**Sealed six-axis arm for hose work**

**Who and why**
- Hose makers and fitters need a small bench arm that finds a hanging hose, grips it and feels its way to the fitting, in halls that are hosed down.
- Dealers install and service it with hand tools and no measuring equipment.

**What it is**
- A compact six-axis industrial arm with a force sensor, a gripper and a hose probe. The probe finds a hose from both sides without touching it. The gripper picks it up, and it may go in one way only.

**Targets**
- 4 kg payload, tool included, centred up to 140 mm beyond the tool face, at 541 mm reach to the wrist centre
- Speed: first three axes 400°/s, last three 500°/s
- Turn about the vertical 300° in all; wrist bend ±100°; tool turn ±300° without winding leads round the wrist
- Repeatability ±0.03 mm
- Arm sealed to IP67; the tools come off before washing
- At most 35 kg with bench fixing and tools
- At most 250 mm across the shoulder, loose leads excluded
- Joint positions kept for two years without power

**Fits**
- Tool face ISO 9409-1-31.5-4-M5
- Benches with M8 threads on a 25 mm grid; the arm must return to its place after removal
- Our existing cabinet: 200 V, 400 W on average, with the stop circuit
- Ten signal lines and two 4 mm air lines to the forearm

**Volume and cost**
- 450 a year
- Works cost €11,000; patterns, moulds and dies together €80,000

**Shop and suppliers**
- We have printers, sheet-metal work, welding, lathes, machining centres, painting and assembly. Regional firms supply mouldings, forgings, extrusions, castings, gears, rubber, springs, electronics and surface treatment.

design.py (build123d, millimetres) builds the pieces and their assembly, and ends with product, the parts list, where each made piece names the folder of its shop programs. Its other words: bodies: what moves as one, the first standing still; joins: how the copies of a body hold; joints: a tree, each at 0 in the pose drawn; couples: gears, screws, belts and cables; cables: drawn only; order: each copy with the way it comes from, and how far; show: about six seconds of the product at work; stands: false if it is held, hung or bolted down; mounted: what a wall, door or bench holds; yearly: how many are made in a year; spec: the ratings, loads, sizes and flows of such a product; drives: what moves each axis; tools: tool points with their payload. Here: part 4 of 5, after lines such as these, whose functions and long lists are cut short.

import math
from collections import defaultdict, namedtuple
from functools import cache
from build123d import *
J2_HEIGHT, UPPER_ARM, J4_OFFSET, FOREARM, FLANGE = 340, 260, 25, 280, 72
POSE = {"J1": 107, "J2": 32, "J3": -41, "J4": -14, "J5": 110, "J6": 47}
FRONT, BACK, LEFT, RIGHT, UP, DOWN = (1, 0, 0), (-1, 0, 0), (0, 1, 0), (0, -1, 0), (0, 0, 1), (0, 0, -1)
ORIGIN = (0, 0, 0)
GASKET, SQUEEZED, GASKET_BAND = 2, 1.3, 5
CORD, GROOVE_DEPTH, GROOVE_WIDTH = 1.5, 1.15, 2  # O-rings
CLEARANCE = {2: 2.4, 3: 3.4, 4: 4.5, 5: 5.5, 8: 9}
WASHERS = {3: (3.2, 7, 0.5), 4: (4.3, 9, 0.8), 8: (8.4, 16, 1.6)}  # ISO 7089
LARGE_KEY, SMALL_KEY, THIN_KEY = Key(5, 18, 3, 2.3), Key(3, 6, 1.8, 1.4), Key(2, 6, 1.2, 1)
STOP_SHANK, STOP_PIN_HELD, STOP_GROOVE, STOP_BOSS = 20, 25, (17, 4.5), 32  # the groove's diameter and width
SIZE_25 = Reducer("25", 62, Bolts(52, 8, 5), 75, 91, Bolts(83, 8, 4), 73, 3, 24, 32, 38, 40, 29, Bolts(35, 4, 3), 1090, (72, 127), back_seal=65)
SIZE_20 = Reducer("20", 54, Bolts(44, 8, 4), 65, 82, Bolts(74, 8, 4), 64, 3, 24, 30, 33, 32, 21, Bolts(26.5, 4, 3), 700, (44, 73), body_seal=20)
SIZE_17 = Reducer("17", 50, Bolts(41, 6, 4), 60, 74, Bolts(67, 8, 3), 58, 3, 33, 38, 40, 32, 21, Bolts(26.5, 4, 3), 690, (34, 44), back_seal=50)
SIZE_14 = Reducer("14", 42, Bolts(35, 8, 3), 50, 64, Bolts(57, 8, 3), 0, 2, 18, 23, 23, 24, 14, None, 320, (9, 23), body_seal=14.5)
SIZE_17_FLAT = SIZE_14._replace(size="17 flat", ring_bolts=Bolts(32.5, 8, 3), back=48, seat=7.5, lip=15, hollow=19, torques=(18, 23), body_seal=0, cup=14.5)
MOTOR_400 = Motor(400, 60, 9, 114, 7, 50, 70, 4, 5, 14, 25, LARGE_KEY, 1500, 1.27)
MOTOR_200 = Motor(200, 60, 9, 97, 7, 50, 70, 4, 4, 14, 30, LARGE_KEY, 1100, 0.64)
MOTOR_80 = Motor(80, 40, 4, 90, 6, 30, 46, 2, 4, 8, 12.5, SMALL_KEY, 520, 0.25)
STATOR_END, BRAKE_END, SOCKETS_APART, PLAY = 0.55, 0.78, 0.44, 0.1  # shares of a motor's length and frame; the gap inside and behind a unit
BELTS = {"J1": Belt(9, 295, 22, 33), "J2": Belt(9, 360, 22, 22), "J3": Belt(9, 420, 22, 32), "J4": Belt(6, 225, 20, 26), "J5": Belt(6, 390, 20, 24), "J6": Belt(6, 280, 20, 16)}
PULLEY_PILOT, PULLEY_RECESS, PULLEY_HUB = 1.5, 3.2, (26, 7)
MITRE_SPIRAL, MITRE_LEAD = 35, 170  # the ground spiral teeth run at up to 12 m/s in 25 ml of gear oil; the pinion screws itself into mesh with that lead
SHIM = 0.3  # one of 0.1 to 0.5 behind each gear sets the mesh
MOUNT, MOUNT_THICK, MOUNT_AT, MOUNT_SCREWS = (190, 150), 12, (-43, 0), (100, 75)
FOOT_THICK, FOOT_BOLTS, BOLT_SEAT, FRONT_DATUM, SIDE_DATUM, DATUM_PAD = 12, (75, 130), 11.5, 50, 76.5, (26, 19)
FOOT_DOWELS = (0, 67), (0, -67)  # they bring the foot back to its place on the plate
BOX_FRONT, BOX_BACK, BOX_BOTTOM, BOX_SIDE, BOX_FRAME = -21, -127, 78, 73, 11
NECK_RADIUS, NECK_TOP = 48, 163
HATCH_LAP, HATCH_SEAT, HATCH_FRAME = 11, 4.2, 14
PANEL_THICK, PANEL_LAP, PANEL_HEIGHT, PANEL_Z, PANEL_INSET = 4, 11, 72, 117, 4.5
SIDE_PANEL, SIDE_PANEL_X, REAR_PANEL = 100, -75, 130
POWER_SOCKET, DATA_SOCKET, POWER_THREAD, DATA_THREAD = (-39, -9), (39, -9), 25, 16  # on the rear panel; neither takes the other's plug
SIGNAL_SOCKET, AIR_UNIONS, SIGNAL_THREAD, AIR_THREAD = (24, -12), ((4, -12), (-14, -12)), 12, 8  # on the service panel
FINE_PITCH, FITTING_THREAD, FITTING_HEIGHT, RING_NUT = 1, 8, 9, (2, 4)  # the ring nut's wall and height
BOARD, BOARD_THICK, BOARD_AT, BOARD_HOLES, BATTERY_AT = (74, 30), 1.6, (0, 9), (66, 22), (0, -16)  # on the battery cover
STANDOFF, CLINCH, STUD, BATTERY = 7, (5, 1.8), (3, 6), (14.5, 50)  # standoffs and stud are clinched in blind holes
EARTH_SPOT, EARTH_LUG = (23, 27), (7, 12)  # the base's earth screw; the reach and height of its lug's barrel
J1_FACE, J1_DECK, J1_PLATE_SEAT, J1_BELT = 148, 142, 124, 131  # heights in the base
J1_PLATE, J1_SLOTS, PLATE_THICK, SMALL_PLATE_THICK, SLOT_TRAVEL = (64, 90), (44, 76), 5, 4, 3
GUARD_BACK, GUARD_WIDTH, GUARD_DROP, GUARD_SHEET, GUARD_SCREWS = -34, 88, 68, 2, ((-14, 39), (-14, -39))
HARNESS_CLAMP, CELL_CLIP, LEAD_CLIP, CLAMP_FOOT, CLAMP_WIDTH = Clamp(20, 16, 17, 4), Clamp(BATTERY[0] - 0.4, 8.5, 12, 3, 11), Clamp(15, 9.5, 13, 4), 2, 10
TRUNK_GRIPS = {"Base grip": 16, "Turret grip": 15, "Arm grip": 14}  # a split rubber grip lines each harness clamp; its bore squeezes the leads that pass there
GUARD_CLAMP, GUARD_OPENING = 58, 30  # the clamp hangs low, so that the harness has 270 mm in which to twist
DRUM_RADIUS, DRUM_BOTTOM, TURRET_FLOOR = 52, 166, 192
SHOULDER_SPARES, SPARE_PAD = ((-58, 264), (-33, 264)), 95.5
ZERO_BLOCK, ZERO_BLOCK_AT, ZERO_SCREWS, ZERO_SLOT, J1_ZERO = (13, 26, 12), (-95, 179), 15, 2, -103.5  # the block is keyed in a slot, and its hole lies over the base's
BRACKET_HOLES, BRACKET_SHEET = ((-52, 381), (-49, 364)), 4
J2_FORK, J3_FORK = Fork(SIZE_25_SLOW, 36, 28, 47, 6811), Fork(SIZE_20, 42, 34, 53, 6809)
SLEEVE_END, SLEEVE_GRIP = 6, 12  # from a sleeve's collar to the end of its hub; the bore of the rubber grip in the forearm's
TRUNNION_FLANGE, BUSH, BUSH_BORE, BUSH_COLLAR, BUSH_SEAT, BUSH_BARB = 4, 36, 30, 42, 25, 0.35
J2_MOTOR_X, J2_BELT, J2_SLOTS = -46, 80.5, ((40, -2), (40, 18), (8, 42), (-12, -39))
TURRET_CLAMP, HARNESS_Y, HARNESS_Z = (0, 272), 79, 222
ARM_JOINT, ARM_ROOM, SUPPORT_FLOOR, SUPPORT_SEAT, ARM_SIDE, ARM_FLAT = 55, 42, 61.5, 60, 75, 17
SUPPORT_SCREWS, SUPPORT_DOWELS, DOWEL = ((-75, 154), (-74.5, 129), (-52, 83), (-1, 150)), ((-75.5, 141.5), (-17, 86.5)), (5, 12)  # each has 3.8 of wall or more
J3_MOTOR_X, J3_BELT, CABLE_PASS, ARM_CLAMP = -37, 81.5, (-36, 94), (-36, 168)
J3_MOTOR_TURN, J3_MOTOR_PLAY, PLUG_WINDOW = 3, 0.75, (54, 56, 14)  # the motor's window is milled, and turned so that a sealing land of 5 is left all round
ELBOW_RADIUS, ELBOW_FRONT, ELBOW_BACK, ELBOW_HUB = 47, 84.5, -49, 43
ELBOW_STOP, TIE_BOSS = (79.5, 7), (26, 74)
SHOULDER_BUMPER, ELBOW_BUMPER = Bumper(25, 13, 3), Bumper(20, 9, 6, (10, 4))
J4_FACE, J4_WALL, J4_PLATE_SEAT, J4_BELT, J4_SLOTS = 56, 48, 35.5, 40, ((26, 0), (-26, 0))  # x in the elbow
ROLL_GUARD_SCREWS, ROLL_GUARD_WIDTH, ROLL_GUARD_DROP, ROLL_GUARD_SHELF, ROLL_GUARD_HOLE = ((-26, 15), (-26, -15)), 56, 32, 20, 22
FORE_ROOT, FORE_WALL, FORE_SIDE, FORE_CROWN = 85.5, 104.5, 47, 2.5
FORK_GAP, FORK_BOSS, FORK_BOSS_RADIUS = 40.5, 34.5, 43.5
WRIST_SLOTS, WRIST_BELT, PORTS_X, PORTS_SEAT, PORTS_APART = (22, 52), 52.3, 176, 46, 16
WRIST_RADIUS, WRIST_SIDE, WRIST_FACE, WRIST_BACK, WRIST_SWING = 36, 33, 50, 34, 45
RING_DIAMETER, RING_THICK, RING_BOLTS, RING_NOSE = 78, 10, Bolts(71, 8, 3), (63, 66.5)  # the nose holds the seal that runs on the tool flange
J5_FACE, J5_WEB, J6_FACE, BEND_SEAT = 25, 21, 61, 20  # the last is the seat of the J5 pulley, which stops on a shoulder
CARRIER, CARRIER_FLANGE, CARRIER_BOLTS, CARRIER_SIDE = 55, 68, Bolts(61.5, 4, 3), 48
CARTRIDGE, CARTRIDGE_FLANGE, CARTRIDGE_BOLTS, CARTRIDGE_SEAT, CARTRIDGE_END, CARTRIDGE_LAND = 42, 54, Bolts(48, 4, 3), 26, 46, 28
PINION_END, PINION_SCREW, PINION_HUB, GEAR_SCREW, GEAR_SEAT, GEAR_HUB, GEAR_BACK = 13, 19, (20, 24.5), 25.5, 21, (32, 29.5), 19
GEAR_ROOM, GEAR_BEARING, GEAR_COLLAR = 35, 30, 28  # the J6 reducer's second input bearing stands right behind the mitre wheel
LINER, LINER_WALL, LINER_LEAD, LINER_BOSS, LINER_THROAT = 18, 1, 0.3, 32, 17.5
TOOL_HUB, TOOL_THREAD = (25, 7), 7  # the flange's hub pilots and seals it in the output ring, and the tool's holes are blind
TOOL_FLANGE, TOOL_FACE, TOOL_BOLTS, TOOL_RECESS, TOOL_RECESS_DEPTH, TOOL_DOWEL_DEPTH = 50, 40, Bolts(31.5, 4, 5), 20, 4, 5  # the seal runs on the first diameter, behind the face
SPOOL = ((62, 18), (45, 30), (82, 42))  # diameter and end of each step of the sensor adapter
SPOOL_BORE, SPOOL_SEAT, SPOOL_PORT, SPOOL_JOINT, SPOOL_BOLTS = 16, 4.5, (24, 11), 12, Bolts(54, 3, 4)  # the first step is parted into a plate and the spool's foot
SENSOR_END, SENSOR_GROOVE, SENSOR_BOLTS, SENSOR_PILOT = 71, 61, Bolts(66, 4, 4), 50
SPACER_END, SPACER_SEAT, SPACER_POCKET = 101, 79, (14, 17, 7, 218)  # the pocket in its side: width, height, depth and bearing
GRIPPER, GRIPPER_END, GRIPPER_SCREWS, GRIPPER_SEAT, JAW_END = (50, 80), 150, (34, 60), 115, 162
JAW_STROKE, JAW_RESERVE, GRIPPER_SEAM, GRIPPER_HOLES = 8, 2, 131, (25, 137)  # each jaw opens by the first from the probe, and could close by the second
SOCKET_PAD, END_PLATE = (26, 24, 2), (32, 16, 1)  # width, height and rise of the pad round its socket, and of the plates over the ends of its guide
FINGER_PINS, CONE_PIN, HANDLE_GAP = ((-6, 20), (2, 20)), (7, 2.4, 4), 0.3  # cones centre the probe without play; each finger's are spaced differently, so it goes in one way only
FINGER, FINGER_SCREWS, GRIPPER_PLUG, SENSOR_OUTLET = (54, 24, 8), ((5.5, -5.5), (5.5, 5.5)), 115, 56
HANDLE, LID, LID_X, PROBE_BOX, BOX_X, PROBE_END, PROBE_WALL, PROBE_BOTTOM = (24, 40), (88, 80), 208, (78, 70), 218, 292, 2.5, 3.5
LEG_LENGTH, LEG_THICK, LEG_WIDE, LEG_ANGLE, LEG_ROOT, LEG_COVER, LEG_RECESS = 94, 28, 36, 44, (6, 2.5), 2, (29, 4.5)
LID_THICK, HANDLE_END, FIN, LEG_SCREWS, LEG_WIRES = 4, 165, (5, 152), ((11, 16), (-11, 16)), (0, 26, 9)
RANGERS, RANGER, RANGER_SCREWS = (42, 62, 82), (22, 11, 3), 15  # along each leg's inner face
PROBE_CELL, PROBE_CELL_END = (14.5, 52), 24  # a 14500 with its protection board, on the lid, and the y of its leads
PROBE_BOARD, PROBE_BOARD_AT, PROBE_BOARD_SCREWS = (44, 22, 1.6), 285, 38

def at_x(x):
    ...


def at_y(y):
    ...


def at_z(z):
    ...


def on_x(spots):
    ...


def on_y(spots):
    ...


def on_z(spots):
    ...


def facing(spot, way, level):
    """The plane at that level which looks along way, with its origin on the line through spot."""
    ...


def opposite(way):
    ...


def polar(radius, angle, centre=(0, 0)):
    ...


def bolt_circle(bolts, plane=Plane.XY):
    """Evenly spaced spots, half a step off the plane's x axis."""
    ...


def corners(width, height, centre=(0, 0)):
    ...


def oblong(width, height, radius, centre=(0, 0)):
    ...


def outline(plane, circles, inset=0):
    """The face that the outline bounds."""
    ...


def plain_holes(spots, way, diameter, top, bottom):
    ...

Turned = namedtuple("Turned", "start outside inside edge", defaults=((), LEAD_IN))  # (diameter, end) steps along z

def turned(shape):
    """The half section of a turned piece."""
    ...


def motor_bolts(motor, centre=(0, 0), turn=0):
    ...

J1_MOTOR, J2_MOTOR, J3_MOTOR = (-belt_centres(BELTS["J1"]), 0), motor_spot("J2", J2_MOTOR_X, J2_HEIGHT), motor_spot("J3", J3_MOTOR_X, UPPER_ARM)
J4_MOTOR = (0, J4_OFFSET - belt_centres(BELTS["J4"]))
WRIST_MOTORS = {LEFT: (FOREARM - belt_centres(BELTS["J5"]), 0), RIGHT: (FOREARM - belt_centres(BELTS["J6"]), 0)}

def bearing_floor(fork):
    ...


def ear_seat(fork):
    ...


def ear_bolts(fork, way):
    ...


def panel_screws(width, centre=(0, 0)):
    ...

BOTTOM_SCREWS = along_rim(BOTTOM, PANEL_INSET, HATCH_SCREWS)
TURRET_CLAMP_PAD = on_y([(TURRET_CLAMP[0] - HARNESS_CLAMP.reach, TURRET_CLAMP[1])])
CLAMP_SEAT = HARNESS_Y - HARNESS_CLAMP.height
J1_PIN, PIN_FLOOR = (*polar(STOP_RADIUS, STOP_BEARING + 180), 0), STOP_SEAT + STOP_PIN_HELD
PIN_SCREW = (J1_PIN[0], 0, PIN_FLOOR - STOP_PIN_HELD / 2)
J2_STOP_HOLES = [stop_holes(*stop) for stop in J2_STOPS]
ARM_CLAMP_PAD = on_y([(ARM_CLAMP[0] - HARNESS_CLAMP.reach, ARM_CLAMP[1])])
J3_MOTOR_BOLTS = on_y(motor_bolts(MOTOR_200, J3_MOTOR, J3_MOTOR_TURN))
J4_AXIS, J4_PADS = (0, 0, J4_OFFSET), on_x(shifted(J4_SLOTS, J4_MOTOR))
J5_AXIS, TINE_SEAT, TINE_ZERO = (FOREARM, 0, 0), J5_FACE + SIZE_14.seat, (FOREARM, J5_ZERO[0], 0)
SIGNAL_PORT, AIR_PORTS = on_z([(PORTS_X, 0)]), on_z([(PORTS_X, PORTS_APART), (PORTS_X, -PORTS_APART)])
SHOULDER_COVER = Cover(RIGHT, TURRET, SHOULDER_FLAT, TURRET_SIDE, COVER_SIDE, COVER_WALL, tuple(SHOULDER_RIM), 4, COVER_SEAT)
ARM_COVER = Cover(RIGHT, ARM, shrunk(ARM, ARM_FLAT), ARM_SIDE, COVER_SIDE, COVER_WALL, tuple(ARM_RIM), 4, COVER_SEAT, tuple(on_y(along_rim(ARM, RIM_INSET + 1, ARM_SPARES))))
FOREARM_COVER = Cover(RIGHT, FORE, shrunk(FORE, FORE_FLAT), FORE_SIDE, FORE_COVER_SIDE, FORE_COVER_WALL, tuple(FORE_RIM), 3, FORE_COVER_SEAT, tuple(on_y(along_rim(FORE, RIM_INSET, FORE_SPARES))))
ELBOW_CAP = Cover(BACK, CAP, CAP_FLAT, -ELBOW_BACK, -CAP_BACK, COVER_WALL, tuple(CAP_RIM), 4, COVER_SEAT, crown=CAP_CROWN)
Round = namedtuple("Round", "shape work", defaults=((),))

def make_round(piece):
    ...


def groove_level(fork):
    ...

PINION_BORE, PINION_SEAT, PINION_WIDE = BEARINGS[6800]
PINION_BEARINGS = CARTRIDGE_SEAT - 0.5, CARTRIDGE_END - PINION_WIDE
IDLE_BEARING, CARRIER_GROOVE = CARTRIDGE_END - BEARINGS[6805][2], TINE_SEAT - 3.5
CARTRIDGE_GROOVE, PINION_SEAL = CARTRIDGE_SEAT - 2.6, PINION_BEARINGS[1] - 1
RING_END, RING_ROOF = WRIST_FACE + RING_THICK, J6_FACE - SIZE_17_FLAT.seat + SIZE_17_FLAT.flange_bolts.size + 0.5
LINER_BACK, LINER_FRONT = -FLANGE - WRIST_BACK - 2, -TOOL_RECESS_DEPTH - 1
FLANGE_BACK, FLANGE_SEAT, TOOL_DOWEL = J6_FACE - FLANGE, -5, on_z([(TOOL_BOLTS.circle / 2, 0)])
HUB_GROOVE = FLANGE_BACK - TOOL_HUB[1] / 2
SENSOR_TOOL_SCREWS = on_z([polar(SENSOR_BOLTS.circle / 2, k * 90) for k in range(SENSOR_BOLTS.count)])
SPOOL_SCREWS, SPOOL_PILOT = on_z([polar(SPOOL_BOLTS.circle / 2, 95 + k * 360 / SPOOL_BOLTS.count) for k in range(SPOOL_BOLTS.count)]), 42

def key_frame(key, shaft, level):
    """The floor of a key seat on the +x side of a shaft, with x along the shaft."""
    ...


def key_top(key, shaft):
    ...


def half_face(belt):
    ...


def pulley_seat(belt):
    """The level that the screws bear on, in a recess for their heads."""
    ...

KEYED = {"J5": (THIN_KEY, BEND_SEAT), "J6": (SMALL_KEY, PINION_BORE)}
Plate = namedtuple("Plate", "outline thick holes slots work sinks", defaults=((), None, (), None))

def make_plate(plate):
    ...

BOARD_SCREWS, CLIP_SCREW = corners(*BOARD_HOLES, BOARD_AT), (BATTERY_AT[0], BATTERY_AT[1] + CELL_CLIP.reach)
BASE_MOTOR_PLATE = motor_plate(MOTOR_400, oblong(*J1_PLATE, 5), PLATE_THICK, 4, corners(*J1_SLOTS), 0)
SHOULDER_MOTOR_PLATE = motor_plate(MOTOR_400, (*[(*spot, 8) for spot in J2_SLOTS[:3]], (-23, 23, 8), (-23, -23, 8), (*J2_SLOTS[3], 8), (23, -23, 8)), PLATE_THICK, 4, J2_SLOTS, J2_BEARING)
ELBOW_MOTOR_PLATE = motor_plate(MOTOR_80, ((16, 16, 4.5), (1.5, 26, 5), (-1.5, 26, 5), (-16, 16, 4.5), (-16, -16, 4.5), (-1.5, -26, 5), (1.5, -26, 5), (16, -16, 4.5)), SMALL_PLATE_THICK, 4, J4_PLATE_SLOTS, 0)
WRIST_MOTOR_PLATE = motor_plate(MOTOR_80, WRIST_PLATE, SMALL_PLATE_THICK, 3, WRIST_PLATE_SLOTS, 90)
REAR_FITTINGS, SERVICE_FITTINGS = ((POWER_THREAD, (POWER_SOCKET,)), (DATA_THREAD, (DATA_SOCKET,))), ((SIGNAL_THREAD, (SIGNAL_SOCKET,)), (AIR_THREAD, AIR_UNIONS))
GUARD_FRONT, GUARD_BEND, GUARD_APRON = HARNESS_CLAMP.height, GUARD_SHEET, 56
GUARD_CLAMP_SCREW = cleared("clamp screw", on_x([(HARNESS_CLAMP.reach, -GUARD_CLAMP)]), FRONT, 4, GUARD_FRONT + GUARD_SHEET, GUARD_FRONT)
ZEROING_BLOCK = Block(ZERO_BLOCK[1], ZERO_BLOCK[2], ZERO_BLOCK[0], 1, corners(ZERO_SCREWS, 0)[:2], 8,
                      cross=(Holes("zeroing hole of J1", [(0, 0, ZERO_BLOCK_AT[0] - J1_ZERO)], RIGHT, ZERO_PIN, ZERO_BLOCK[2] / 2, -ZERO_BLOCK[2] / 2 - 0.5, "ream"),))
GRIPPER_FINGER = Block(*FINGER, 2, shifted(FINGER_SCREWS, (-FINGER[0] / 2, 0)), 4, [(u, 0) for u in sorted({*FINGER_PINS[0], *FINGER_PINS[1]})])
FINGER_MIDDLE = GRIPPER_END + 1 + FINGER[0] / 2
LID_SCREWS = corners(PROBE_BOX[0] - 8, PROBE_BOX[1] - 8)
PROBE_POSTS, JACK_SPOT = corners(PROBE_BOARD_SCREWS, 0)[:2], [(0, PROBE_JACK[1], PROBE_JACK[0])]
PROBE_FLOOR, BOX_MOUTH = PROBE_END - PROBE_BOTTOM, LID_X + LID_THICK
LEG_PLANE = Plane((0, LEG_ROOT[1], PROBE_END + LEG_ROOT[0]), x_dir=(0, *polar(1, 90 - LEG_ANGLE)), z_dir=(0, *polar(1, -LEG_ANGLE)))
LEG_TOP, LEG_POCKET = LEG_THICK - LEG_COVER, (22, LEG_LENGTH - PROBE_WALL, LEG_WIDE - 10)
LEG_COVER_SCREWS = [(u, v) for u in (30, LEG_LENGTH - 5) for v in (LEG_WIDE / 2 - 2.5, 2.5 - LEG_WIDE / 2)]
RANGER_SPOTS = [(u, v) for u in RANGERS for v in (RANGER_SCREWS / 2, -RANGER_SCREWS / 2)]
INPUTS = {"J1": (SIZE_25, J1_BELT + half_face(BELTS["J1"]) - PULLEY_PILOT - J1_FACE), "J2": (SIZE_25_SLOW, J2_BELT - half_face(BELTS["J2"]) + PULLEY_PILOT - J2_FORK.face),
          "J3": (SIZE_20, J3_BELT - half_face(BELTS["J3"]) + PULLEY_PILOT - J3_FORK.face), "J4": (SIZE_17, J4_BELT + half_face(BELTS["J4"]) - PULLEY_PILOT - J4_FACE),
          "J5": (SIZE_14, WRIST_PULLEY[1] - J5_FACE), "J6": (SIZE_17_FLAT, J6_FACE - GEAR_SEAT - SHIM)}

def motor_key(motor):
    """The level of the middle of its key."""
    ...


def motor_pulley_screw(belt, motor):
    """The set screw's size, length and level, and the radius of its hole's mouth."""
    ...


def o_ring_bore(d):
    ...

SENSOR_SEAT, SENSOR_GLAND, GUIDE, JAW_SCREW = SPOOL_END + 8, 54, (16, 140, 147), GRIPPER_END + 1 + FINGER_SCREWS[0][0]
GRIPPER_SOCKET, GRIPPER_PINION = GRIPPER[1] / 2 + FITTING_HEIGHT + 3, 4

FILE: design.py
def gripper_body():
    (wide, floor, roof), screws, (apart, level) = GUIDE, on_z(corners(*GRIPPER_SCREWS)), GRIPPER_HOLES
    courses = (SPACER_END, 0), (GRIPPER_SEAM - 0.6, 0.4), (GRIPPER_SEAM, 0), (floor, 1), (floor + 1, 0), (roof - 1, 3), (GRIPPER_END, 0)
    with BuildPart() as body:
        for (start, inset), (end, _) in zip(courses, courses[1:]):
            extrude(outline(at_z(start), oblong(*GRIPPER, 6), inset), amount=end - start)
        add(plain_holes([(0, 0, GRIPPER_PLUG)], LEFT, SIGNAL_THREAD, GRIPPER_SOCKET, GRIPPER[1] / 2))
        for start, width, depth in ((floor, wide, roof - floor), (roof, wide - 6, GRIPPER_END - roof)):
            with Locations((0, 0, start)):
                Box(width + PLAY, GRIPPER[1], depth, align=(Align.CENTER, Align.CENTER, Align.MIN), mode=Mode.SUBTRACT)
        extrude(outline(at_y(GRIPPER[1] / 2), oblong(*SOCKET_PAD[:2], 2, (0, GRIPPER_PLUG))), amount=SOCKET_PAD[2], dir=LEFT)
        for way in (LEFT, RIGHT):
            extrude(outline(at_y(way[1] * (GRIPPER[1] / 2 - 3)), oblong(*END_PLATE[:2], 2, (0, GRIPPER_END - 1 - END_PLATE[1] / 2))), amount=3 + END_PLATE[2], dir=way)
        for way in (FRONT, BACK):
            add(plain_holes(on_x(corners(apart, 0, (0, level))[:2]), way, 4, GRIPPER[0] / 2, GRIPPER[0] / 2 - 6), mode=Mode.SUBTRACT)
        for way in (LEFT, RIGHT):
            add(plain_holes(on_y(corners(apart, 0, (0, level))[:2]), way, 3, GRIPPER[1] / 2 + END_PLATE[2], GRIPPER[1] / 2 - 4), mode=Mode.SUBTRACT)
        add(plain_holes(screws, UP, 8, GRIPPER_END, GRIPPER_SEAT) + plain_holes(screws, UP, CLEARANCE[4], GRIPPER_SEAT, SPACER_END), mode=Mode.SUBTRACT)
        add(plain_holes([ORIGIN], UP, 2 * GRIPPER_PINION + PLAY, floor, GRIPPER_SEAT - PLAY), mode=Mode.SUBTRACT)
        with Locations(*[(0, side * (HANDLE[1] / 2 + 6 + JAW_STROKE + PLAY), floor) for side in (1, -1)]):
            Box(wide + PLAY, 4, roof - floor, align=(Align.CENTER, Align.CENTER, Align.MIN))
    return body.part


def gripper_rotor():
    return make_round(Round(Turned(GRIPPER_SEAT, ((2 * GRIPPER_PINION, GUIDE[1] + 4),))))


JAW_SPOTS = [(v, 0, JAW_SCREW) for _, v in FINGER_SCREWS]


@cache
def gripper_jaw():
    (wide, floor, roof), face = GUIDE, HANDLE[1] / 2
    rack = JAW_STROKE + 1  # it stays in mesh when open, and clears the other jaw when closed on nothing
    slide = rack + 2 * JAW_RESERVE + 1
    blocks = ((-wide / 2, wide / 2, slide, face + 4, floor + PLAY / 2, roof - PLAY / 2), (GRIPPER_PINION + PLAY, wide / 2, -rack, slide, floor + PLAY / 2, floor + 4),
              (3 - wide / 2, wide / 2 - 3, face - 10, face, floor + 4.5, JAW_END), (-FINGER[1] / 2, FINGER[1] / 2, face - 10, face, GRIPPER_END + 0.3, JAW_END))
    with BuildPart() as jaw:
        for x0, x1, y0, y1, z0, z1 in blocks:
            with Locations((x0, y0, z0)):
                Box(x1 - x0, y1 - y0, z1 - z0, align=Align.MIN)
        add(plain_holes(JAW_SPOTS, LEFT, 4, face, face - 8), mode=Mode.SUBTRACT)
    return jaw.part


@cache
def module_board(size, holes, apart):
    """A bought circuit module that is screwed down at both ends of its length, which lies along x."""
    length, width, thick = size
    return make_plate(Plate(oblong(length, width, 1), thick, ((holes, tuple(corners(apart, 0)[:2])),)))


def power_jack():
    with BuildPart() as jack:
        revolve(turned(Turned(-13, ((6.5, -8), (8, 0), (10, 2)), edge=0)), Axis.Z)
        add(plain_holes([ORIGIN], UP, 5.6, 2, -7), mode=Mode.SUBTRACT)
    return jack.part


PLACES, BODIES, JOINS = defaultdict(list), defaultdict(list), []
CLEAR = 250
KEYS = {LARGE_KEY: "Large key", SMALL_KEY: "Small key", THIN_KEY: "Thin key"}


class Link:

    def __init__(self, body, frame):
        self.body, self.frame = body, frame

    def at(self, place, body=None):
        return Link(body or self.body, self.frame * (place.location if isinstance(place, Plane) else place))

    def point(self, spot=ORIGIN):
        return (self.frame * Pos(*spot)).position

    def heading(self, way):
        return self.point(way) - self.point()

    def copy(self, piece, *hosts):
        """Lists a copy of the piece in this frame; hosts are (copy, kind of join)."""
        PLACES[piece].append(self.frame)
        name = f"{piece}-{len(PLACES[piece])}"
        BODIES[self.body].append(name)
        JOINS.extend([name, *host] for host in hosts)
        return name

    def put(self, copies, way=UP, travel=CLEAR):
        return {"put": copies, "from": numbers(self.heading(way), 6), "travel": travel}

    def put_along(self, copies, *moves):
        return {"put": copies, "path": [numbers(self.heading(move)) for move in moves]}

    def fit(self, piece, way=UP, *hosts, travel=CLEAR):
        return self.put([self.copy(piece, *hosts)], way, travel)

    def fit_all(self, piece, spots, way, level, *hosts, travel=CLEAR):
        return self.put([self.at(facing(spot, way, level)).copy(piece, *hosts) for spot in spots], way, travel)

    def screws(self, size, length, spots, way, level, travel=CLEAR):
        return self.fit_all(f"Cap screw M{size}x{length}", spots, way, level, travel=travel)

    def washers_and_screws(self, size, length, spots, way, level):
        return [self.fit_all(f"Washer M{size}", spots, way, level), self.screws(size, length, spots, way, level + WASHERS[size][2])]

    def key(self, key, shaft, level):
        return self.at(key_frame(key, shaft, level)).fit(KEYS[key], travel=12)

    def set_screw(self, size, length, key, shaft, level):
        return self.fit_all(f"Set screw M{size}x{length}", [(0, 0, level)], FRONT, key_top(key, shaft) + length, travel=30)

    def group(self, name, steps, way, travel=CLEAR):
        return [{"group": name, "steps": steps}, self.put([f"@{name}"], way, travel)]


def numbers(vector, digits=3):
    return [round(v, digits) + 0 for v in vector]


def last(piece):
    return f"{piece}-{len(PLACES[piece])}"


ground = Link("base", Rot(0, 0, -90))
base = ground.at(Pos(0, 0, MOUNT_THICK))
turret = base.at(Rot(0, 0, POSE["J1"]), "turret")
arm = turret.at(Pos(0, 0, J2_HEIGHT) * Rot(0, POSE["J2"], 0), "upper arm")
elbow = arm.at(Pos(0, 0, UPPER_ARM) * Rot(0, POSE["J3"], 0), "elbow")
forearm = elbow.at(Pos(0, 0, J4_OFFSET) * Rot(POSE["J4"], 0, 0), "forearm")
wrist = forearm.at(Pos(FOREARM, 0, 0) * Rot(0, POSE["J5"], 0), "wrist")
flange = wrist.at(Pos(FLANGE, 0, 0) * Rot(POSE["J6"], 0, 0), "flange")
tool = flange.at(facing(ORIGIN, FRONT, 0))
AXES = {"J1": (base, turret, UP), "J2": (turret, arm, LEFT), "J3": (arm, elbow, LEFT), "J4": (elbow, forearm, FRONT), "J5": (forearm, wrist, LEFT), "J6": (wrist, flange, FRONT)}

# Each motor: its type, its frame (z along the shaft, x toward the sockets), and how far the belt runs from its face.
MOTORS = {
    "J1": (MOTOR_400, base.at(Pos(*J1_MOTOR, J1_PLATE_SEAT - PLATE_THICK)), J1_BELT - J1_PLATE_SEAT + PLATE_THICK),
    "J2": (MOTOR_400, turret.at(facing(*on_y([J2_MOTOR]), RIGHT, ear_seat(J2_FORK))), J2_BELT - ear_seat(J2_FORK)),
    "J3": (MOTOR_200, arm.at(facing(*on_y([J3_MOTOR]), RIGHT, ARM_JOINT)).at(Rot(0, 0, J3_MOTOR_TURN - 90)), J3_BELT - ARM_JOINT),
    "J4": (MOTOR_80, elbow.at(facing(*on_x([J4_MOTOR]), FRONT, J4_PLATE_SEAT - SMALL_PLATE_THICK)).at(Rot(0, 0, 90)), J4_BELT - J4_PLATE_SEAT + SMALL_PLATE_THICK),
    "J5": (MOTOR_80, forearm.at(facing(*on_y([WRIST_MOTORS[LEFT]]), LEFT, TINE_SEAT)).at(Rot(0, 0, -90)), WRIST_BELT - TINE_SEAT),
    "J6": (MOTOR_80, forearm.at(facing(*on_y([WRIST_MOTORS[RIGHT]]), RIGHT, TINE_SEAT)).at(Rot(0, 0, 90)), WRIST_BELT - TINE_SEAT)}
# Each reducer's frame, on the link that carries its housing, with the origin on the tapped face of its ring.
REDUCERS = {"J1": turret.at(at_z(J1_FACE)), "J2": turret.at(facing((0, 0, J2_HEIGHT), RIGHT, J2_FORK.face)), "J3": arm.at(facing((0, 0, UPPER_ARM), RIGHT, J3_FORK.face)),
            "J4": forearm.at(facing(ORIGIN, FRONT, J4_FACE)), "J5": forearm.at(facing(J5_AXIS, LEFT, J5_FACE)), "J6": wrist.at(facing(ORIGIN, BACK, -J6_FACE))}
RINGS = {"J1": base.at(at_z(J1_FACE)), "J2": arm.at(facing(ORIGIN, RIGHT, J2_FORK.face)), "J3": elbow.at(facing(ORIGIN, RIGHT, J3_FORK.face)),
         "J4": elbow.at(facing(J4_AXIS, FRONT, J4_FACE)), "J5": wrist.at(facing(ORIGIN, LEFT, J5_FACE)), "J6": flange.at(facing(ORIGIN, BACK, -FLANGE_BACK))}
BUMPERS = {"Shoulder bumper": SHOULDER_BUMPER, "Elbow bumper": ELBOW_BUMPER}
DRIVEN = {"J1": "Main pulley", "J2": "Shoulder pulley", "J3": "Elbow pulley", "J4": "Roll pulley", "J5": "Bend pulley", "J6": "Pinion pulley"}
TRAIN = defaultdict(dict)  # the copies that each drive runs through


def input_frame(joint):
    return REDUCERS[joint].at(Pos(), f"{joint} input")


def reducer_copies(joint):
    size, train = INPUTS[joint][0].size, TRAIN[joint]
    train["housing"], train["ring"] = REDUCERS[joint].copy(f"Size {size} circular spline"), RINGS[joint].copy(f"Size {size} flexspline")
    train["input"] = input_frame(joint).copy(f"{joint} wave generator")
    return [train["housing"], train["ring"], train["input"]]


def o_ring_step(frame, level, d):
    return {"put": [frame.at(Pos(0, 0, level)).copy(f"O-ring {o_ring_bore(d)}")], "in_place": "opened"}


def reducer_steps(joint, way):
    unit, frame = INPUTS[joint][0], REDUCERS[joint]
    seal = (unit.body_seal, unit.body) if unit.body_seal else (unit.length + PLAY - GROOVE_DEPTH / 2, unit.back_seal)
    return frame.group(f"{joint} reducer", [{"put": reducer_copies(joint)}, o_ring_step(frame, *seal)], way)


def flange_screws(joint, length, way):
    unit = INPUTS[joint][0]
    return REDUCERS[joint].screws(unit.flange_bolts.size, length, bolt_circle(unit.flange_bolts), way, unit.lip if way == UP else -unit.seat)


def ring_screws(joint, length, wall):
    bolts = INPUTS[joint][0].ring_bolts
    return RINGS[joint].screws(bolts.size, length, bolt_circle(bolts), DOWN, wall)


def flange_pulley_steps(joint):
    (unit, end), half = INPUTS[joint], half_face(BELTS[joint])
    way = DOWN if end < 0 else UP
    pulley = input_frame(joint).at(facing(ORIGIN, way, abs(end) + half - PULLEY_PILOT))
    TRAIN[joint]["pulley"] = pulley.copy(DRIVEN[joint])
    return [pulley.put([TRAIN[joint]["pulley"]]), pulley.screws(3, 8 if joint == "J4" else 12, bolt_circle(unit.shaft_bolts), UP, pulley_seat(BELTS[joint]))]


def shaft_pulley_steps(joint, shaft, level):
    pulley = shaft.at(Pos(0, 0, level))
    TRAIN[joint]["pulley"] = pulley.copy(DRIVEN[joint])
    return [pulley.key(*KEYED[joint], 0), pulley.put([TRAIN[joint]["pulley"]]), pulley.set_screw(3, 3, *KEYED[joint], 0)]


def motor_copies(joint):
    (motor, frame, _), train = MOTORS[joint], TRAIN[joint]
    train["stator"], train["rotor"] = frame.copy(f"Stator {motor.watts} W"), frame.at(Pos(), f"{joint} rotor").copy(f"Rotor {motor.watts} W")
    return [train["stator"], train["rotor"], frame.copy(f"Brake {motor.watts} W"), frame.copy(f"Encoder {motor.watts} W")]


def motor_pulley_steps(joint):
    """On J1 the hub stands beyond the belt; elsewhere it lies between belt and motor."""
    motor, frame, belt_level = MOTORS[joint]
    pulley = frame.at(Pos(0, 0, belt_level) * Rot(180 * (joint == "J1"), 0, 0), f"{joint} rotor")
    size, length, level, _ = motor_pulley_screw(BELTS[joint], motor)
    TRAIN[joint]["motor pulley"] = pulley.copy("Small motor pulley" if motor is MOTOR_80 else "Large motor pulley")
    return [frame.at(Pos(), pulley.body).key(motor.key, motor.shaft, motor_key(motor)), frame.put([TRAIN[joint]["motor pulley"]]), pulley.set_screw(size, length, motor.key, motor.shaft, level)]


def motor_steps(joint, name, plate, length, way):
    """The motor is screwed to its plate and given its pulley on the bench."""
    motor, frame, _ = MOTORS[joint]
    bench = [{"put": [frame.copy(name)]}, frame.put(motor_copies(joint), DOWN), frame.screws(motor.screw, motor.flange + plate.thick, on_z(motor_bolts(motor)), DOWN, motor.flange),
             *motor_pulley_steps(joint)]
    screw, slots, _ = plate.slots
    return [*frame.group(f"{joint} motor", bench, way), *frame.washers_and_screws(screw, length, on_z(slots), way, plate.thick * (way == UP))]


def belt_step(joint):
    _, frame, level = MOTORS[joint]
    small, normal = frame.point((0, 0, level)), frame.heading(UP)
    axis = (wrist if joint == "J6" else AXES[joint][1]).point()
    large = axis + normal * (small - axis).dot(normal)
    TRAIN[joint]["belt"] = Link(frame.body, Plane(large, x_dir=small - large, z_dir=normal).location).copy(f"{joint} belt")
    return {"put": [TRAIN[joint]["belt"]], "in_place": "wound"}


def seal_step(link, shaft, spot, way, level, host):
    return link.fit_all(f"Shaft seal {shaft}", [spot], way, level, (host, "press"))


def bearing_step(number, inner, outer, host, way=UP):
    return outer.put([outer.copy(f"Bearing {number} outer ring", (host, "press")), inner.copy(f"Bearing {number} inner ring")], way)


def bumper_steps(link, piece, length, spot, way, level):
    return [link.fit_all(piece, [spot], way, level), link.screws(4, length, [spot], way, level + BUMPERS[piece].insert)]


def clamp_steps(frame, piece, clamp, length):
    return [frame.fit(piece), frame.screws(clamp.screw, length, [ORIGIN], UP, CLAMP_FOOT)]


def idle_bearing_step(joint, fork, host):
    parent, child, _ = AXES[joint]
    outer = child.at(facing(ORIGIN, LEFT, bearing_floor(fork)))
    return bearing_step(fork.bearing, outer.at(Pos(), parent.body), outer, host)


def trunnion_steps(joint, fork, name, height):
    frame, top = AXES[joint][0].at(facing((0, 0, height), LEFT, 0)), ear_seat(fork) + TRUNNION_FLANGE
    bench = [{"put": [frame.copy(name, (f"Bearing {fork.bearing} inner ring-1", "press"))]}, frame.at(Pos(0, 0, top)).fit("Cable bush", UP, (f"{name}-1", "snap")),
             o_ring_step(frame, groove_level(fork), fork.reducer.body)]
    return [*frame.group(name, bench, UP), frame.screws(4, 10, bolt_circle(ear_bolts(fork, LEFT)), UP, top)]


FITTINGS = {POWER_THREAD: "Power socket", DATA_THREAD: "Encoder socket", SIGNAL_THREAD: "Signal socket", AIR_THREAD: "Air union"}
PLUGS = {POWER_THREAD: "Power plug", DATA_THREAD: "Encoder plug", SIGNAL_THREAD: "Gripper plug"}


def fitting_steps(frame, fittings):
    return [step for size, spots in fittings for step in (frame.fit_all(FITTINGS[size], on_z(spots), UP, PANEL_THICK), frame.fit_all(f"Ring nut M{size}", on_z(spots), DOWN, 0))]


def plug_step(frame, size):
    return frame.put([frame.copy(f"{PLUGS[size]} ring"), frame.copy(PLUGS[size])], travel=40)


def cover_steps(link, name, cover, way, length, *moves):
    """The gasket is stuck to the cover on the bench, and drawn unsqueezed; moves: its way off, where that isn't straight."""
    middle, piece = cover.foot + SQUEEZED - GASKET / 2, {BACK: "Elbow cap", RIGHT: f"Right {name} cover", LEFT: f"Left {name} cover"}[way]
    gasket = link.at(at_x(-middle) if way == BACK else at_y(way[1] * middle)).at(Pos(0, 0, -GASKET / 2))
    bench = [{"put": [link.copy(piece)]}, link.put([gasket.copy(f"{name.capitalize()} gasket", (last(piece), "glue"))], opposite(way))]
    group, fitting_it = link.group(piece, bench, way)
    return [group, link.put_along(fitting_it["put"], *moves) if moves else fitting_it, link.screws(cover.size, length, cover.spots, way, cover.foot + cover.seat)]


def panel_frame(way, x, level):
    """Seen from outside, upright, with z = 0 on the panel's inner face."""
    return base.at(Plane(facing((x, 0, PANEL_Z), way, level).origin, x_dir=Vector(UP).cross(Vector(way)), z_dir=way))


def gasket_step(frame, gasket):
    """It is drawn unsqueezed, midway between its bed and its panel."""
    return frame.at(Pos(0, 0, -(GASKET + SQUEEZED) / 2)).fit(gasket, UP, ("Base-1", "glue"))


def panel_steps(frame, name, gasket, width, fittings):
    return [gasket_step(frame, gasket), *frame.group(name, [{"put": [frame.copy(name)]}, *fittings], UP), frame.screws(4, 10, on_z(panel_screws(width)), UP, PANEL_THICK)]


rear_panel, service_panel, battery_cover = panel_frame(BACK, 0, -BOX_BACK), panel_frame(LEFT, SIDE_PANEL_X, BOX_SIDE), panel_frame(RIGHT, SIDE_PANEL_X, BOX_SIDE)
board = battery_cover.at(Pos(*BOARD_AT, -STANDOFF) * Rot(0, 180, 0))
cell = battery_cover.at(facing((0, BATTERY_AT[1], -CELL_CLIP.height), FRONT, BATTERY_AT[0] - BATTERY[1] / 2))
main_plugs = {size: rear_panel.at(Pos(*spot, PANEL_THICK + FITTING_HEIGHT) * Rot(0, 0, turn)) for (size, (spot,)), turn in zip(REAR_FITTINGS, (180, 205))}
gripper_plug = tool.at(facing((0, 0, GRIPPER_PLUG), LEFT, GRIPPER_SOCKET)).at(Rot(0, 0, 90))
legs = [tool.at(Rot(0, 0, turn)).at(LEG_PLANE) for turn in (0, 180)]
bracket_clip = turret.at(facing(*on_y(BRACKET_HOLES[1:]), LEFT, SPARE_PAD + BRACKET_SHEET))
earth = base.at(facing((*EARTH_SPOT, 0), DOWN, -J1_PLATE_SEAT)).at(Rot(0, 0, -90))
probe_cell = tool.at(facing((CELL_CLIP.reach, 0, BOX_MOUTH + CELL_CLIP.height), LEFT, PROBE_CELL_END - PROBE_CELL[1]))
elbow_clip = elbow.at(Pos(TIE_BOSS[0], 0, TIE_BOSS[1]) * Rot(0, 0, 90))
elbow_sleeve = forearm.at(facing(ORIGIN, FRONT, J4_FACE + SIZE_17.length))
elbow_guard = elbow.at(facing(J4_AXIS, BACK, -J4_PLATE_SEAT)).at(Rot(0, 0, 90))


def base_and_j1():
    sleeve_frame, guard = turret.at(at_z(J1_FACE + SIZE_25.length)), base.at(at_z(J1_PLATE_SEAT))
    on_turret = [{"put": [turret.copy("Turret")]}, sleeve_frame.fit("Base sleeve", DOWN, ("Turret-1", "press")), *reducer_steps("J1", DOWN), flange_screws("J1", 14, DOWN),
                 turret.fit_all("Stop pin", [J1_PIN], DOWN, -PIN_FLOOR), turret.fit_all("Set screw M4x6", [PIN_SCREW], RIGHT, STOP_GROOVE[0] / 2 + 6 - J1_PIN[1], travel=30)]
    for holes in J2_STOP_HOLES:
        on_turret += bumper_steps(turret, "Shoulder bumper", 8, *holes.spots, holes.way, holes.top)
    clamp = guard.at(facing(*GUARD_CLAMP_SCREW.spots, BACK, -GUARD_FRONT)).at(Rot(0, 0, 180))
    return [{"put": [base.copy("Base")]}, seal_step(base, SIZE_25.body, ORIGIN, UP, NECK_TOP, "Base-1"), *base.group("turret", on_turret, UP),
            ring_screws("J1", 14, J1_FACE - J1_DECK), *flange_pulley_steps("J1"), *motor_steps("J1", "Base motor plate", BASE_MOTOR_PLATE, 12, DOWN), belt_step("J1"),
            *base.group("guard", [{"put": [guard.copy("Belt guard")]}, *clamp_steps(clamp, "Harness clamp", HARNESS_CLAMP, 8), clamp.fit_all("Nut M4", [ORIGIN], DOWN, GUARD_SHEET)], DOWN),
            guard.screws(4, 8, on_z(GUARD_SCREWS), DOWN, GUARD_SHEET), earth.fit("Earth lug"), earth.screws(4, 8, [ORIGIN], UP, WASHERS[4][2])]


def shoulder():
    bench = [{"put": [arm.copy("Upper arm")]}]
    for way in (LEFT, RIGHT):
        bench += [seal_step(arm, SIZE_25.body, ORIGIN, way, J2_FORK.hub, "Upper arm-1"),
                  arm.fit_all("Dowel", on_y(SUPPORT_DOWELS), way, ARM_JOINT - 7, ("Upper arm-1", "press"))]
    return [*motor_steps("J2", "Shoulder motor plate", SHOULDER_MOTOR_PLATE, 12, UP), *arm.group("upper arm", bench, UP), *reducer_steps("J2", UP),
            flange_screws("J2", 14, UP), ring_screws("J2", 16, J2_FORK.face - J2_FORK.web), idle_bearing_step("J2", J2_FORK, "Upper arm-1"),
            *trunnion_steps("J2", J2_FORK, "Shoulder trunnion", J2_HEIGHT), *flange_pulley_steps("J2"), belt_step("J2"),
            *clamp_steps(turret.at(facing(*TURRET_CLAMP_PAD, LEFT, CLAMP_SEAT)), "Harness clamp", HARNESS_CLAMP, 8)]

def wrist_drives():
    """J6 is driven along the J5 axis, through a pair of mitre gears, so that its bore stays free."""
    wheel, side = wrist.at(facing(ORIGIN, FRONT, 0), "J6 input"), wrist.at(facing(ORIGIN, RIGHT, 0))
    shaft, tine, ring = side.at(Pos(), "J6 pinion"), forearm.at(facing(J5_AXIS, RIGHT, 0)), wrist.at(facing(ORIGIN, FRONT, 0))
    housing = [{"put": [wrist.copy("Wrist housing")]}, seal_step(wrist, SIZE_14.body, ORIGIN, LEFT, WRIST_SIDE, "Wrist housing-1"),
               *[wrist.fit_all("Oil plug", [ORIGIN], way, WRIST_RADIUS - 0.5) for way in (UP, DOWN)]]
    journal = Pos(0, 0, GEAR_BEARING)
    roll = [{"put": reducer_copies("J6")}, wheel.put([ring.at(journal).copy("Bearing 6805 outer ring"), wheel.at(journal).copy("Bearing 6805 inner ring", (TRAIN["J6"]["input"], "press"))], DOWN),
            wheel.key(THIN_KEY, SIZE_17_FLAT.shaft, GEAR_SCREW), wheel.at(Pos(0, 0, GEAR_SEAT)).fit("Wheel shim", DOWN), wheel.fit("Mitre wheel", DOWN),
            wheel.set_screw(3, 3, THIN_KEY, SIZE_17_FLAT.shaft, GEAR_SCREW)]
    sealed_ring = [{"put": [ring.copy("Wrist ring")]}, seal_step(ring, TOOL_FLANGE, ORIGIN, UP, RING_NOSE[1], "Wrist ring-1")]
    lined_flange = [{"put": [tool.copy("Tool flange")]}, tool.fit("Wrist liner", DOWN, ("Tool flange-1", "press")), o_ring_step(tool, HUB_GROOVE, TOOL_HUB[0])]
    inner_key = shaft.put_along(shaft.key(SMALL_KEY, PINION_BORE, PINION_SCREW)["put"], (3, 0, 0), (0, 0, -20))
    # The seal hides the back of the pulley's bearing, so that one is pressed onto the shaft first; both then go into the cartridge, with the anvil behind the gear's bearing.
    gear_bearing, pulley_bearing = [bearing_step(6800, shaft.at(Pos(0, 0, level)), side.at(Pos(0, 0, level)), "Pinion cartridge-1", DOWN) for level in PINION_BEARINGS]
    spindle = [{"put": [shaft.copy("Pinion shaft", *[(f"Bearing 6800 inner ring-{k}", "press") for k in (1, 2)])]}, pulley_bearing]
    cartridge = [{"put": [side.copy("Pinion cartridge")]}, o_ring_step(side, CARTRIDGE_GROOVE, CARTRIDGE), seal_step(side, PINION_BORE, ORIGIN, UP, PINION_SEAL, "Pinion cartridge-1"),
                 gear_bearing, *shaft.group("pinion shaft", spindle, UP), shaft.at(Pos(0, 0, PINION_BEARINGS[0] - SHIM)).fit("Pinion shim", DOWN), inner_key,
                 shaft.fit("Mitre pinion", DOWN), shaft.set_screw(3, 3, SMALL_KEY, PINION_BORE, PINION_SCREW)]
    carrier = [{"put": [tine.copy("Bearing carrier")]}, bearing_step(6805, side.at(Pos(0, 0, IDLE_BEARING)), tine.at(Pos(0, 0, IDLE_BEARING)), "Bearing carrier-1", DOWN),
               seal_step(tine, CARTRIDGE_LAND, ORIGIN, DOWN, -FORK_BOSS, "Bearing carrier-1"), o_ring_step(tine, CARRIER_GROOVE, CARRIER)]
    into_mesh = {**side.put_along(["@cartridge"], (0, 0, 5), (0, 0, CLEAR)), "lead": -MITRE_LEAD, "at": numbers(side.point())}
    JOINS.append([last("Bearing 6805 inner ring"), "Pinion cartridge-1", "press"])
    return [*wrist.group("wrist", housing, FRONT), *reducer_steps("J5", UP), flange_screws("J5", 10, UP), ring_screws("J5", 10, J5_FACE - J5_WEB),
            *wrist.group("J6 reducer", roll, FRONT), flange_screws("J6", 14, DOWN), *wrist.group("wrist ring", sealed_ring, FRONT), ring.screws(3, 14, bolt_circle(RING_BOLTS), UP, RING_END),
            *wrist.group("tool flange", lined_flange, FRONT), ring_screws("J6", 12, FLANGE_SEAT - FLANGE_BACK),
            wrist.fit_all(f"Shaft seal {LINER}", [ORIGIN], BACK, WRIST_BACK, ("Wrist housing-1", "press"), travel=15),
            tool.fit_all("Liner grommet", [ORIGIN], DOWN, -LINER_BACK, ("Wrist liner-1", "press"), travel=15),
            {"group": "cartridge", "steps": cartridge}, into_mesh, side.screws(3, 10, bolt_circle(CARTRIDGE_BOLTS), UP, CARTRIDGE_SEAT + 4),
            *forearm.group("carrier", carrier, RIGHT), tine.screws(3, 10, bolt_circle(CARRIER_BOLTS), UP, CARRIER_SIDE),
            *shaft_pulley_steps("J5", input_frame("J5"), WRIST_BELT - J5_FACE), *shaft_pulley_steps("J6", shaft, WRIST_BELT)]


def forearm_on_the_bench():
    return [{"put": [forearm.copy("Forearm")]}, elbow_sleeve.fit("Elbow sleeve", DOWN, ("Forearm-1", "press")), *reducer_steps("J4", DOWN), flange_screws("J4", 10, DOWN),
            forearm.fit_all("Signal socket", SIGNAL_PORT, UP, PORTS_SEAT), forearm.fit_all("Air union", AIR_PORTS, UP, PORTS_SEAT), *wrist_drives(),
            *motor_steps("J6", "Wrist motor plate", WRIST_MOTOR_PLATE, 10, UP), belt_step("J6")]


def elbow_and_forearm():
    housing = [{"put": [elbow.copy("Elbow housing")]}, *[seal_step(elbow, SIZE_20.body, ORIGIN, way, J3_FORK.hub, "Elbow housing-1") for way in (LEFT, RIGHT)],
               seal_step(elbow, SIZE_17.body, J4_AXIS, FRONT, ELBOW_FRONT, "Elbow housing-1"), *bumper_steps(elbow, "Elbow bumper", 16, *on_y([ELBOW_STOP]), RIGHT, J3_FORK.hub),
               *clamp_steps(elbow_clip, "Lead clip", LEAD_CLIP, 6)]
    bench = [{"put": [arm.copy("Right support")]}, *reducer_steps("J3", UP), flange_screws("J3", 12, UP), *flange_pulley_steps("J3"),
             *arm.group("elbow", housing, LEFT), ring_screws("J3", 14, J3_FORK.face - J3_FORK.web), idle_bearing_step("J3", J3_FORK, "Elbow housing-1"),
             *elbow.group("forearm", forearm_on_the_bench(), FRONT), ring_screws("J4", 14, J4_FACE - J4_WALL), *flange_pulley_steps("J4"),
             *motor_steps("J4", "Elbow motor plate", ELBOW_MOTOR_PLATE, 12, DOWN), belt_step("J4"), elbow_guard.fit("Elbow guard"), elbow_guard.screws(4, 8, on_z(ROLL_GUARD_SCREWS), UP, GUARD_SHEET),
             *arm.group("J3 motor", [{"put": motor_copies("J3")}, *motor_pulley_steps("J3")], LEFT), *arm.washers_and_screws(4, 12, J3_MOTOR_BOLTS, RIGHT, SUPPORT_SEAT), belt_step("J3")]
    return [*arm.group("right support", bench, RIGHT), arm.screws(5, 12, on_y(SUPPORT_SCREWS), RIGHT, SUPPORT_SEAT),
            arm.fit("Left support", LEFT), arm.screws(5, 12, on_y(SUPPORT_SCREWS), LEFT, SUPPORT_SEAT), *trunnion_steps("J3", J3_FORK, "Elbow trunnion", UPPER_ARM),
            *clamp_steps(arm.at(facing(*ARM_CLAMP_PAD, LEFT, CLAMP_SEAT)), "Harness clamp", HARNESS_CLAMP, 6)]


def trunk_grip_steps():
    """Each is closed round the trunk just below its clamp, and pushed up into the loop."""
    steps = []
    for number, (piece, link, clamp) in enumerate(zip(TRUNK_GRIPS, (base, turret, arm), PLACES["Harness clamp"]), 1):
        loop = Link(link.body, clamp).at(facing((HARNESS_CLAMP.reach, 0, HARNESS_CLAMP.height), LEFT, 0))
        grip = [loop.copy(piece, (f"Harness clamp-{number}", "press"))]
        steps.append(link.put(grip, DOWN) if link is base else link.put_along(grip, (0, 0, -15), (0, CLEAR, 0)))
    return steps


def after_wiring():
    """The harness is threaded before these steps, while the elbow and both sides of the forearm are open.

    The four leads with plugs go through the elbow's sleeve first, one by one. The split grips then close round the bundle, and the J5 motor and the cap follow.
    """
    grip = elbow_sleeve.at(Pos(0, 0, SLEEVE_END)).copy("Harness grip", ("Elbow sleeve-1", "press"))
    return [forearm.put_along([grip], (20, 0, 0), (0, CLEAR, 0)), *trunk_grip_steps(), *motor_steps("J5", "Wrist motor plate", WRIST_MOTOR_PLATE, 10, UP), belt_step("J5"),
            *cover_steps(elbow, "cap", ELBOW_CAP, BACK, 14, (-7, 0, 2.5), (-3, 0, 2), (-4, 0, 15), (-30, 0, CLEAR))]


def panels_and_covers():
    clip, bottom = battery_cover.at(facing((*CLIP_SCREW, 0), DOWN, 0)).at(Rot(0, 0, 90)), base.at(facing(ORIGIN, DOWN, -HATCH_SEAT))
    posts = [battery_cover.at(facing((*spot, 0), DOWN, 0)).copy(piece, ("Battery cover-1", "press")) for piece, spots in (("Standoff", BOARD_SCREWS), ("Stud", [CLIP_SCREW])) for spot in spots]
    electrics = [battery_cover.put(posts, DOWN), clip.fit("Cell clip"), clip.fit_all("Nut M3", [ORIGIN], UP, CLAMP_FOOT),
                 cell.fit("Backup cell", UP, ("Cell clip-1", "clamp")), board.fit("Encoder board"), board.screws(3, 6, on_z(corners(*BOARD_HOLES)), UP, BOARD_THICK)]
    steps = [*panel_steps(battery_cover, "Battery cover", "Side gasket", SIDE_PANEL, electrics),
             *panel_steps(service_panel, "Service panel", "Side gasket", SIDE_PANEL, fitting_steps(service_panel, SERVICE_FITTINGS)),
             *panel_steps(rear_panel, "Rear panel", "Rear gasket", REAR_PANEL, fitting_steps(rear_panel, REAR_FITTINGS)),
             gasket_step(bottom, "Bottom gasket"), bottom.fit("Bottom plate"), bottom.fit_all("Sunk screw M3x8", on_z(BOTTOM_SCREWS), UP, PANEL_THICK)]
    for way in (LEFT, RIGHT):
        steps += [*cover_steps(turret, "shoulder", SHOULDER_COVER, way, 14), *cover_steps(arm, "arm", ARM_COVER, way, 14), *cover_steps(forearm, "forearm", FOREARM_COVER, way, 10)]
    block, bracket = turret.at(facing((0, 0, ZERO_BLOCK_AT[1]), BACK, -ZERO_BLOCK_AT[0])), turret.at(at_y(SPARE_PAD + BRACKET_SHEET))
    bracket_bench = [{"put": [bracket.copy("Lead bracket")]}, *clamp_steps(bracket_clip, "Lead clip", LEAD_CLIP, 6)]
    return [*steps, block.fit("Zeroing block"), block.screws(4, 14, on_z(ZEROING_BLOCK.spots), UP, ZEROING_BLOCK.seat),
            *bracket.group("bracket", bracket_bench, DOWN), bracket.screws(4, 8, on_z(SHOULDER_SPARES), DOWN, 0)]


def probe_on_the_bench():
    steps = [{"put": [tool.copy("Probe box")]}, tool.fit_all("Probe jack", JACK_SPOT, BACK, PROBE_BOX[0] / 2),
             tool.fit_all("Jack nut", JACK_SPOT, FRONT, PROBE_WALL - PROBE_BOX[0] / 2, travel=15)]
    for side, leg in zip((1, -1), legs):
        rangers = [leg.at(Pos(u, 0, PROBE_WALL) * Rot(0, 0, 90)).copy("Distance sensor") for u in RANGERS]
        bench = [{"put": [leg.copy("Probe leg")]}, leg.put(rangers), leg.screws(2, 5, on_z(RANGER_SPOTS), DOWN, 0), leg.at(Pos(0, 0, LEG_TOP)).fit("Leg cover"),
                 leg.fit_all("Tapping screw", on_z(LEG_COVER_SCREWS), UP, LEG_THICK)]
        steps += [*tool.group(last("Probe leg"), bench, UP), tool.fit_all("Large tapping screw", on_z([(u, side * v) for u, v in LEG_SCREWS]), DOWN, -PROBE_FLOOR)]
    clip = tool.at(at_z(BOX_MOUTH))
    clipped_cell = [{"put": [clip.copy("Cell clip")]}, probe_cell.fit("Probe cell", UP, (last("Cell clip"), "clamp"))]
    lid = [{"put": [tool.copy("Probe lid")]}, *clip.group("probe cell", clipped_cell, UP), clip.fit_all("Large tapping screw", [ORIGIN], UP, CLAMP_FOOT)]
    return [*steps, tool.fit_all("Probe controller", [ORIGIN], DOWN, -PROBE_BOARD_AT), tool.fit_all("Tapping screw", on_z(PROBE_POSTS), DOWN, PROBE_BOARD[2] - PROBE_BOARD_AT),
            *tool.group("lid", lid, DOWN), tool.fit_all("Tapping screw", on_z(LID_SCREWS), DOWN, -LID_X - 2)]


def tooling():
    jaws = [tool.at(Rot(0, 0, turn), body) for turn, body in ((0, "first jaw"), (180, "second jaw"))]
    pinned_plate = [{"put": [tool.copy("Adapter plate")]}, tool.fit_all("Dowel", TOOL_DOWEL, DOWN, TOOL_DOWEL_DEPTH - DOWEL[1], ("Adapter plate-1", "press"))]
    steps = [*tool.group("adapter plate", pinned_plate, UP), tool.screws(5, 10, bolt_circle(TOOL_BOLTS), UP, SPOOL_SEAT),
             tool.fit("Sensor adapter"), tool.screws(SPOOL_BOLTS.size, 12, SPOOL_SCREWS, UP, SPOOL[0][1]),
             tool.fit_all("Port grommet", [(0, 0, SPOOL_PORT[0])], RIGHT, SPOOL[1][0] / 2, ("Sensor adapter-1", "press"), travel=30),
             tool.fit("Force sensor"), tool.screws(4, 14, bolt_circle(SENSOR_BOLTS), UP, SENSOR_SEAT), tool.fit("Gripper spacer"), tool.screws(4, 14, SENSOR_TOOL_SCREWS, UP, SPACER_SEAT),
             tool.put([tool.copy("Gripper body"), tool.at(Pos(), "gripper rotor").copy("Gripper rotor"), *[jaw.copy("Gripper jaw") for jaw in jaws]]), tool.screws(4, 20, on_z(corners(*GRIPPER_SCREWS)), UP, GRIPPER_SEAT),
             plug_step(gripper_plug, SIGNAL_THREAD), *tool.group("probe", probe_on_the_bench(), UP, 70)]
    for jaw, pins in zip(jaws, FINGER_PINS):
        finger = jaw.at(Plane((0, HANDLE[1] / 2, FINGER_MIDDLE), x_dir=UP, z_dir=LEFT))
        bench = [{"put": [finger.copy("Finger")]}, finger.fit_all("Cone pin", [(u, 0, 0) for u in pins], DOWN, 0, (last("Finger"), "press"))]
        steps += [*finger.group(last("Finger"), bench, UP, 60), finger.screws(4, 10, on_z(GRIPPER_FINGER.spots), UP, GRIPPER_FINGER.seat, 60)]
    return steps


def installation():
    plate, bolts = [{"put": [ground.copy("Mounting plate")]}, base.fit_all("Dowel", on_z(FOOT_DOWELS), UP, -7, ("Mounting plate-1", "press"))], on_z(corners(*FOOT_BOLTS))
    steps = [*ground.group("plate", plate, DOWN, 30), base.fit_all("Washer M8", bolts, UP, BOLT_SEAT, travel=12)]
    steps += [base.put_along(base.screws(8, 25, [spot], UP, BOLT_SEAT + WASHERS[8][2])["put"], (0, 0, 27), (0, spot[1], 0)) for spot in bolts]
    return [*steps, *[plug_step(frame, size) for size, frame in main_plugs.items()]]


ORDER = [*base_and_j1(), *shoulder(), *elbow_and_forearm(), *after_wiring(), *panels_and_covers(), *installation(), *tooling()]


# ================================================================ the harness
# The leads in the trunk are fine-stranded ETFE cores in loose, greased sleeves, made for twisting. They are clamped untwisted with J1 at 0.
POWER, DATA, SERVICE_LINE, LANE, TOOL_LEAD, WRAP = 4.5, 3.5, 4, 4.3, 4.3, 13  # diameters, and the distance between neighbours in the trunk
LANES = [(0, 0), *[polar(LANE, 60 * k) for k in range(6)], *[polar(LANE * math.sqrt(3), 30 + 60 * k) for k in range(6)]]
# The grips draw the trunk close. For each: the station before it, counted from the trunk's foot, the lanes of its core, and the lanes round those.
CLOSE_LAYS = (0, (6, 0, 5), (1, 2, 7, 8, 3, 4, 9, 10, 11, 12)), (6, (0, 5), (1, 2, 3, 4, 9, 10, 6, 11, 12)), (10, (0,), (1, 2, 3, 4, 5, 6, 11, 12))
DATA_LOOP = -35, 24  # the y and the lowest z of the grey lead's service loop
TRUNK_FOOT, TWIST = 40, (J1_PLATE_SEAT - GUARD_CLAMP + 10, TURRET_FLOOR)  # the heights of its lowest bend, and between which it is drawn twisted
TRUNK = [(turret, (0, 0, TWIST[1])), (turret, (0, 0, HARNESS_Z)), (turret, (0, HARNESS_Y, HARNESS_Z)), (turret, (0, HARNESS_Y, J2_HEIGHT)),
         (arm, (0, 8, 0)), (arm, (CABLE_PASS[0], 8, CABLE_PASS[1] - 13)), (arm, (CABLE_PASS[0], HARNESS_Y, CABLE_PASS[1] + 9)), (arm, (ARM_CLAMP[0], HARNESS_Y, ARM_CLAMP[1] + 18)),
         (arm, (0, HARNESS_Y, UPPER_ARM)), (elbow, (0, 10, 0))]
# A free loop in the elbow gives J3 and J4 their slack; the grip in the forearm's sleeve keeps the twist from the plugs beyond it.
ELBOW_LOOP = [(elbow, (-36, 0, 3)), (elbow, (-36, 0, 44)), (elbow, (-2, 0, 44)), (elbow, (22, 0, J4_OFFSET)), (forearm, (FORE_WALL + 5, 0, 0))]


def world(stations):
    return [(link.body, link.point(spot)) for link, spot in stations]


def cable(d, finish, stations, radius=None):
    """Straight runs between the stations, which are (body, point), with each corner rounded to three diameters or more."""
    radius, ways = radius or 3.1 * d, [(b - a).normalized() for (_, a), (_, b) in zip(stations, stations[1:])]
    through = [(*stations[0], ways[0])]
    for (body, corner), arrive, leave in zip(stations[1:], ways, ways[1:]):
        half = math.radians(arrive.get_angle(leave)) / 2
        if half < 0.01:
            through.append((body, corner, arrive))
            continue
        middle = corner + (leave - arrive).normalized() * radius * (1 / math.cos(half) - 1)
        through += [(body, corner - arrive * radius * math.tan(half), arrive), (body, middle, (arrive + leave).normalized()), (body, corner + leave * radius * math.tan(half), leave)]
    through.append((*stations[-1], ways[-1]))
    return {"d": d, "finish": finish, "through": [[body, numbers(spot, 2), numbers(way, 4)] for body, spot, way in through]}


def lane_stations(spot, line):
    """From the trunk's foot on, beside the line, at that spot of its section."""
    def in_lane(z, turned_by):
        return base.at(Rot(0, 0, turned_by - POSE["J1"])).point((*spot, z))

    lay = [(base.body, in_lane(TRUNK_FOOT, 0))] + [((base, turret)[k > 1].body, in_lane(TWIST[0] + (TWIST[1] - TWIST[0]) * k / 3, POSE["J1"] * k / 3)) for k in range(4)]
    for (_, before), (body, corner), (_, after) in zip(line, line[1:], line[2:]):
        way, start = (corner - before).normalized(), lay[-1][1]
        mitre = way + (after - corner).normalized()
        lay.append((body, start + way * ((corner - start).dot(mitre) / way.dot(mitre))))
    return lay


def trunk_lead(d, finish, lane, head, trunk, tail):
    """It keeps its lane beside the others along its part of the trunk, and closes up to them in each grip."""
    line = world([*trunk, tail[0]])
    lay = lane_stations(LANES[lane], line)
    for first, *rings in CLOSE_LAYS:
        for ring in rings:
            if lane in ring:
                radius = (POWER + DATA) / 4 / math.sin(math.pi / len(ring)) if len(ring) > 1 else 0
                lay[first:first + 2] = lane_stations(polar(radius, 360 * ring.index(lane) / len(ring)), line)[first:first + 2]
    return cable(d, finish, [*world(head), *lay, *world(tail)])


def plugged(frame, spot, way, run):
    """The last two stations of a lead that runs straight into a socket."""
    return [(frame, tuple(Vector(spot) + Vector(way) * run)), (frame, spot)]
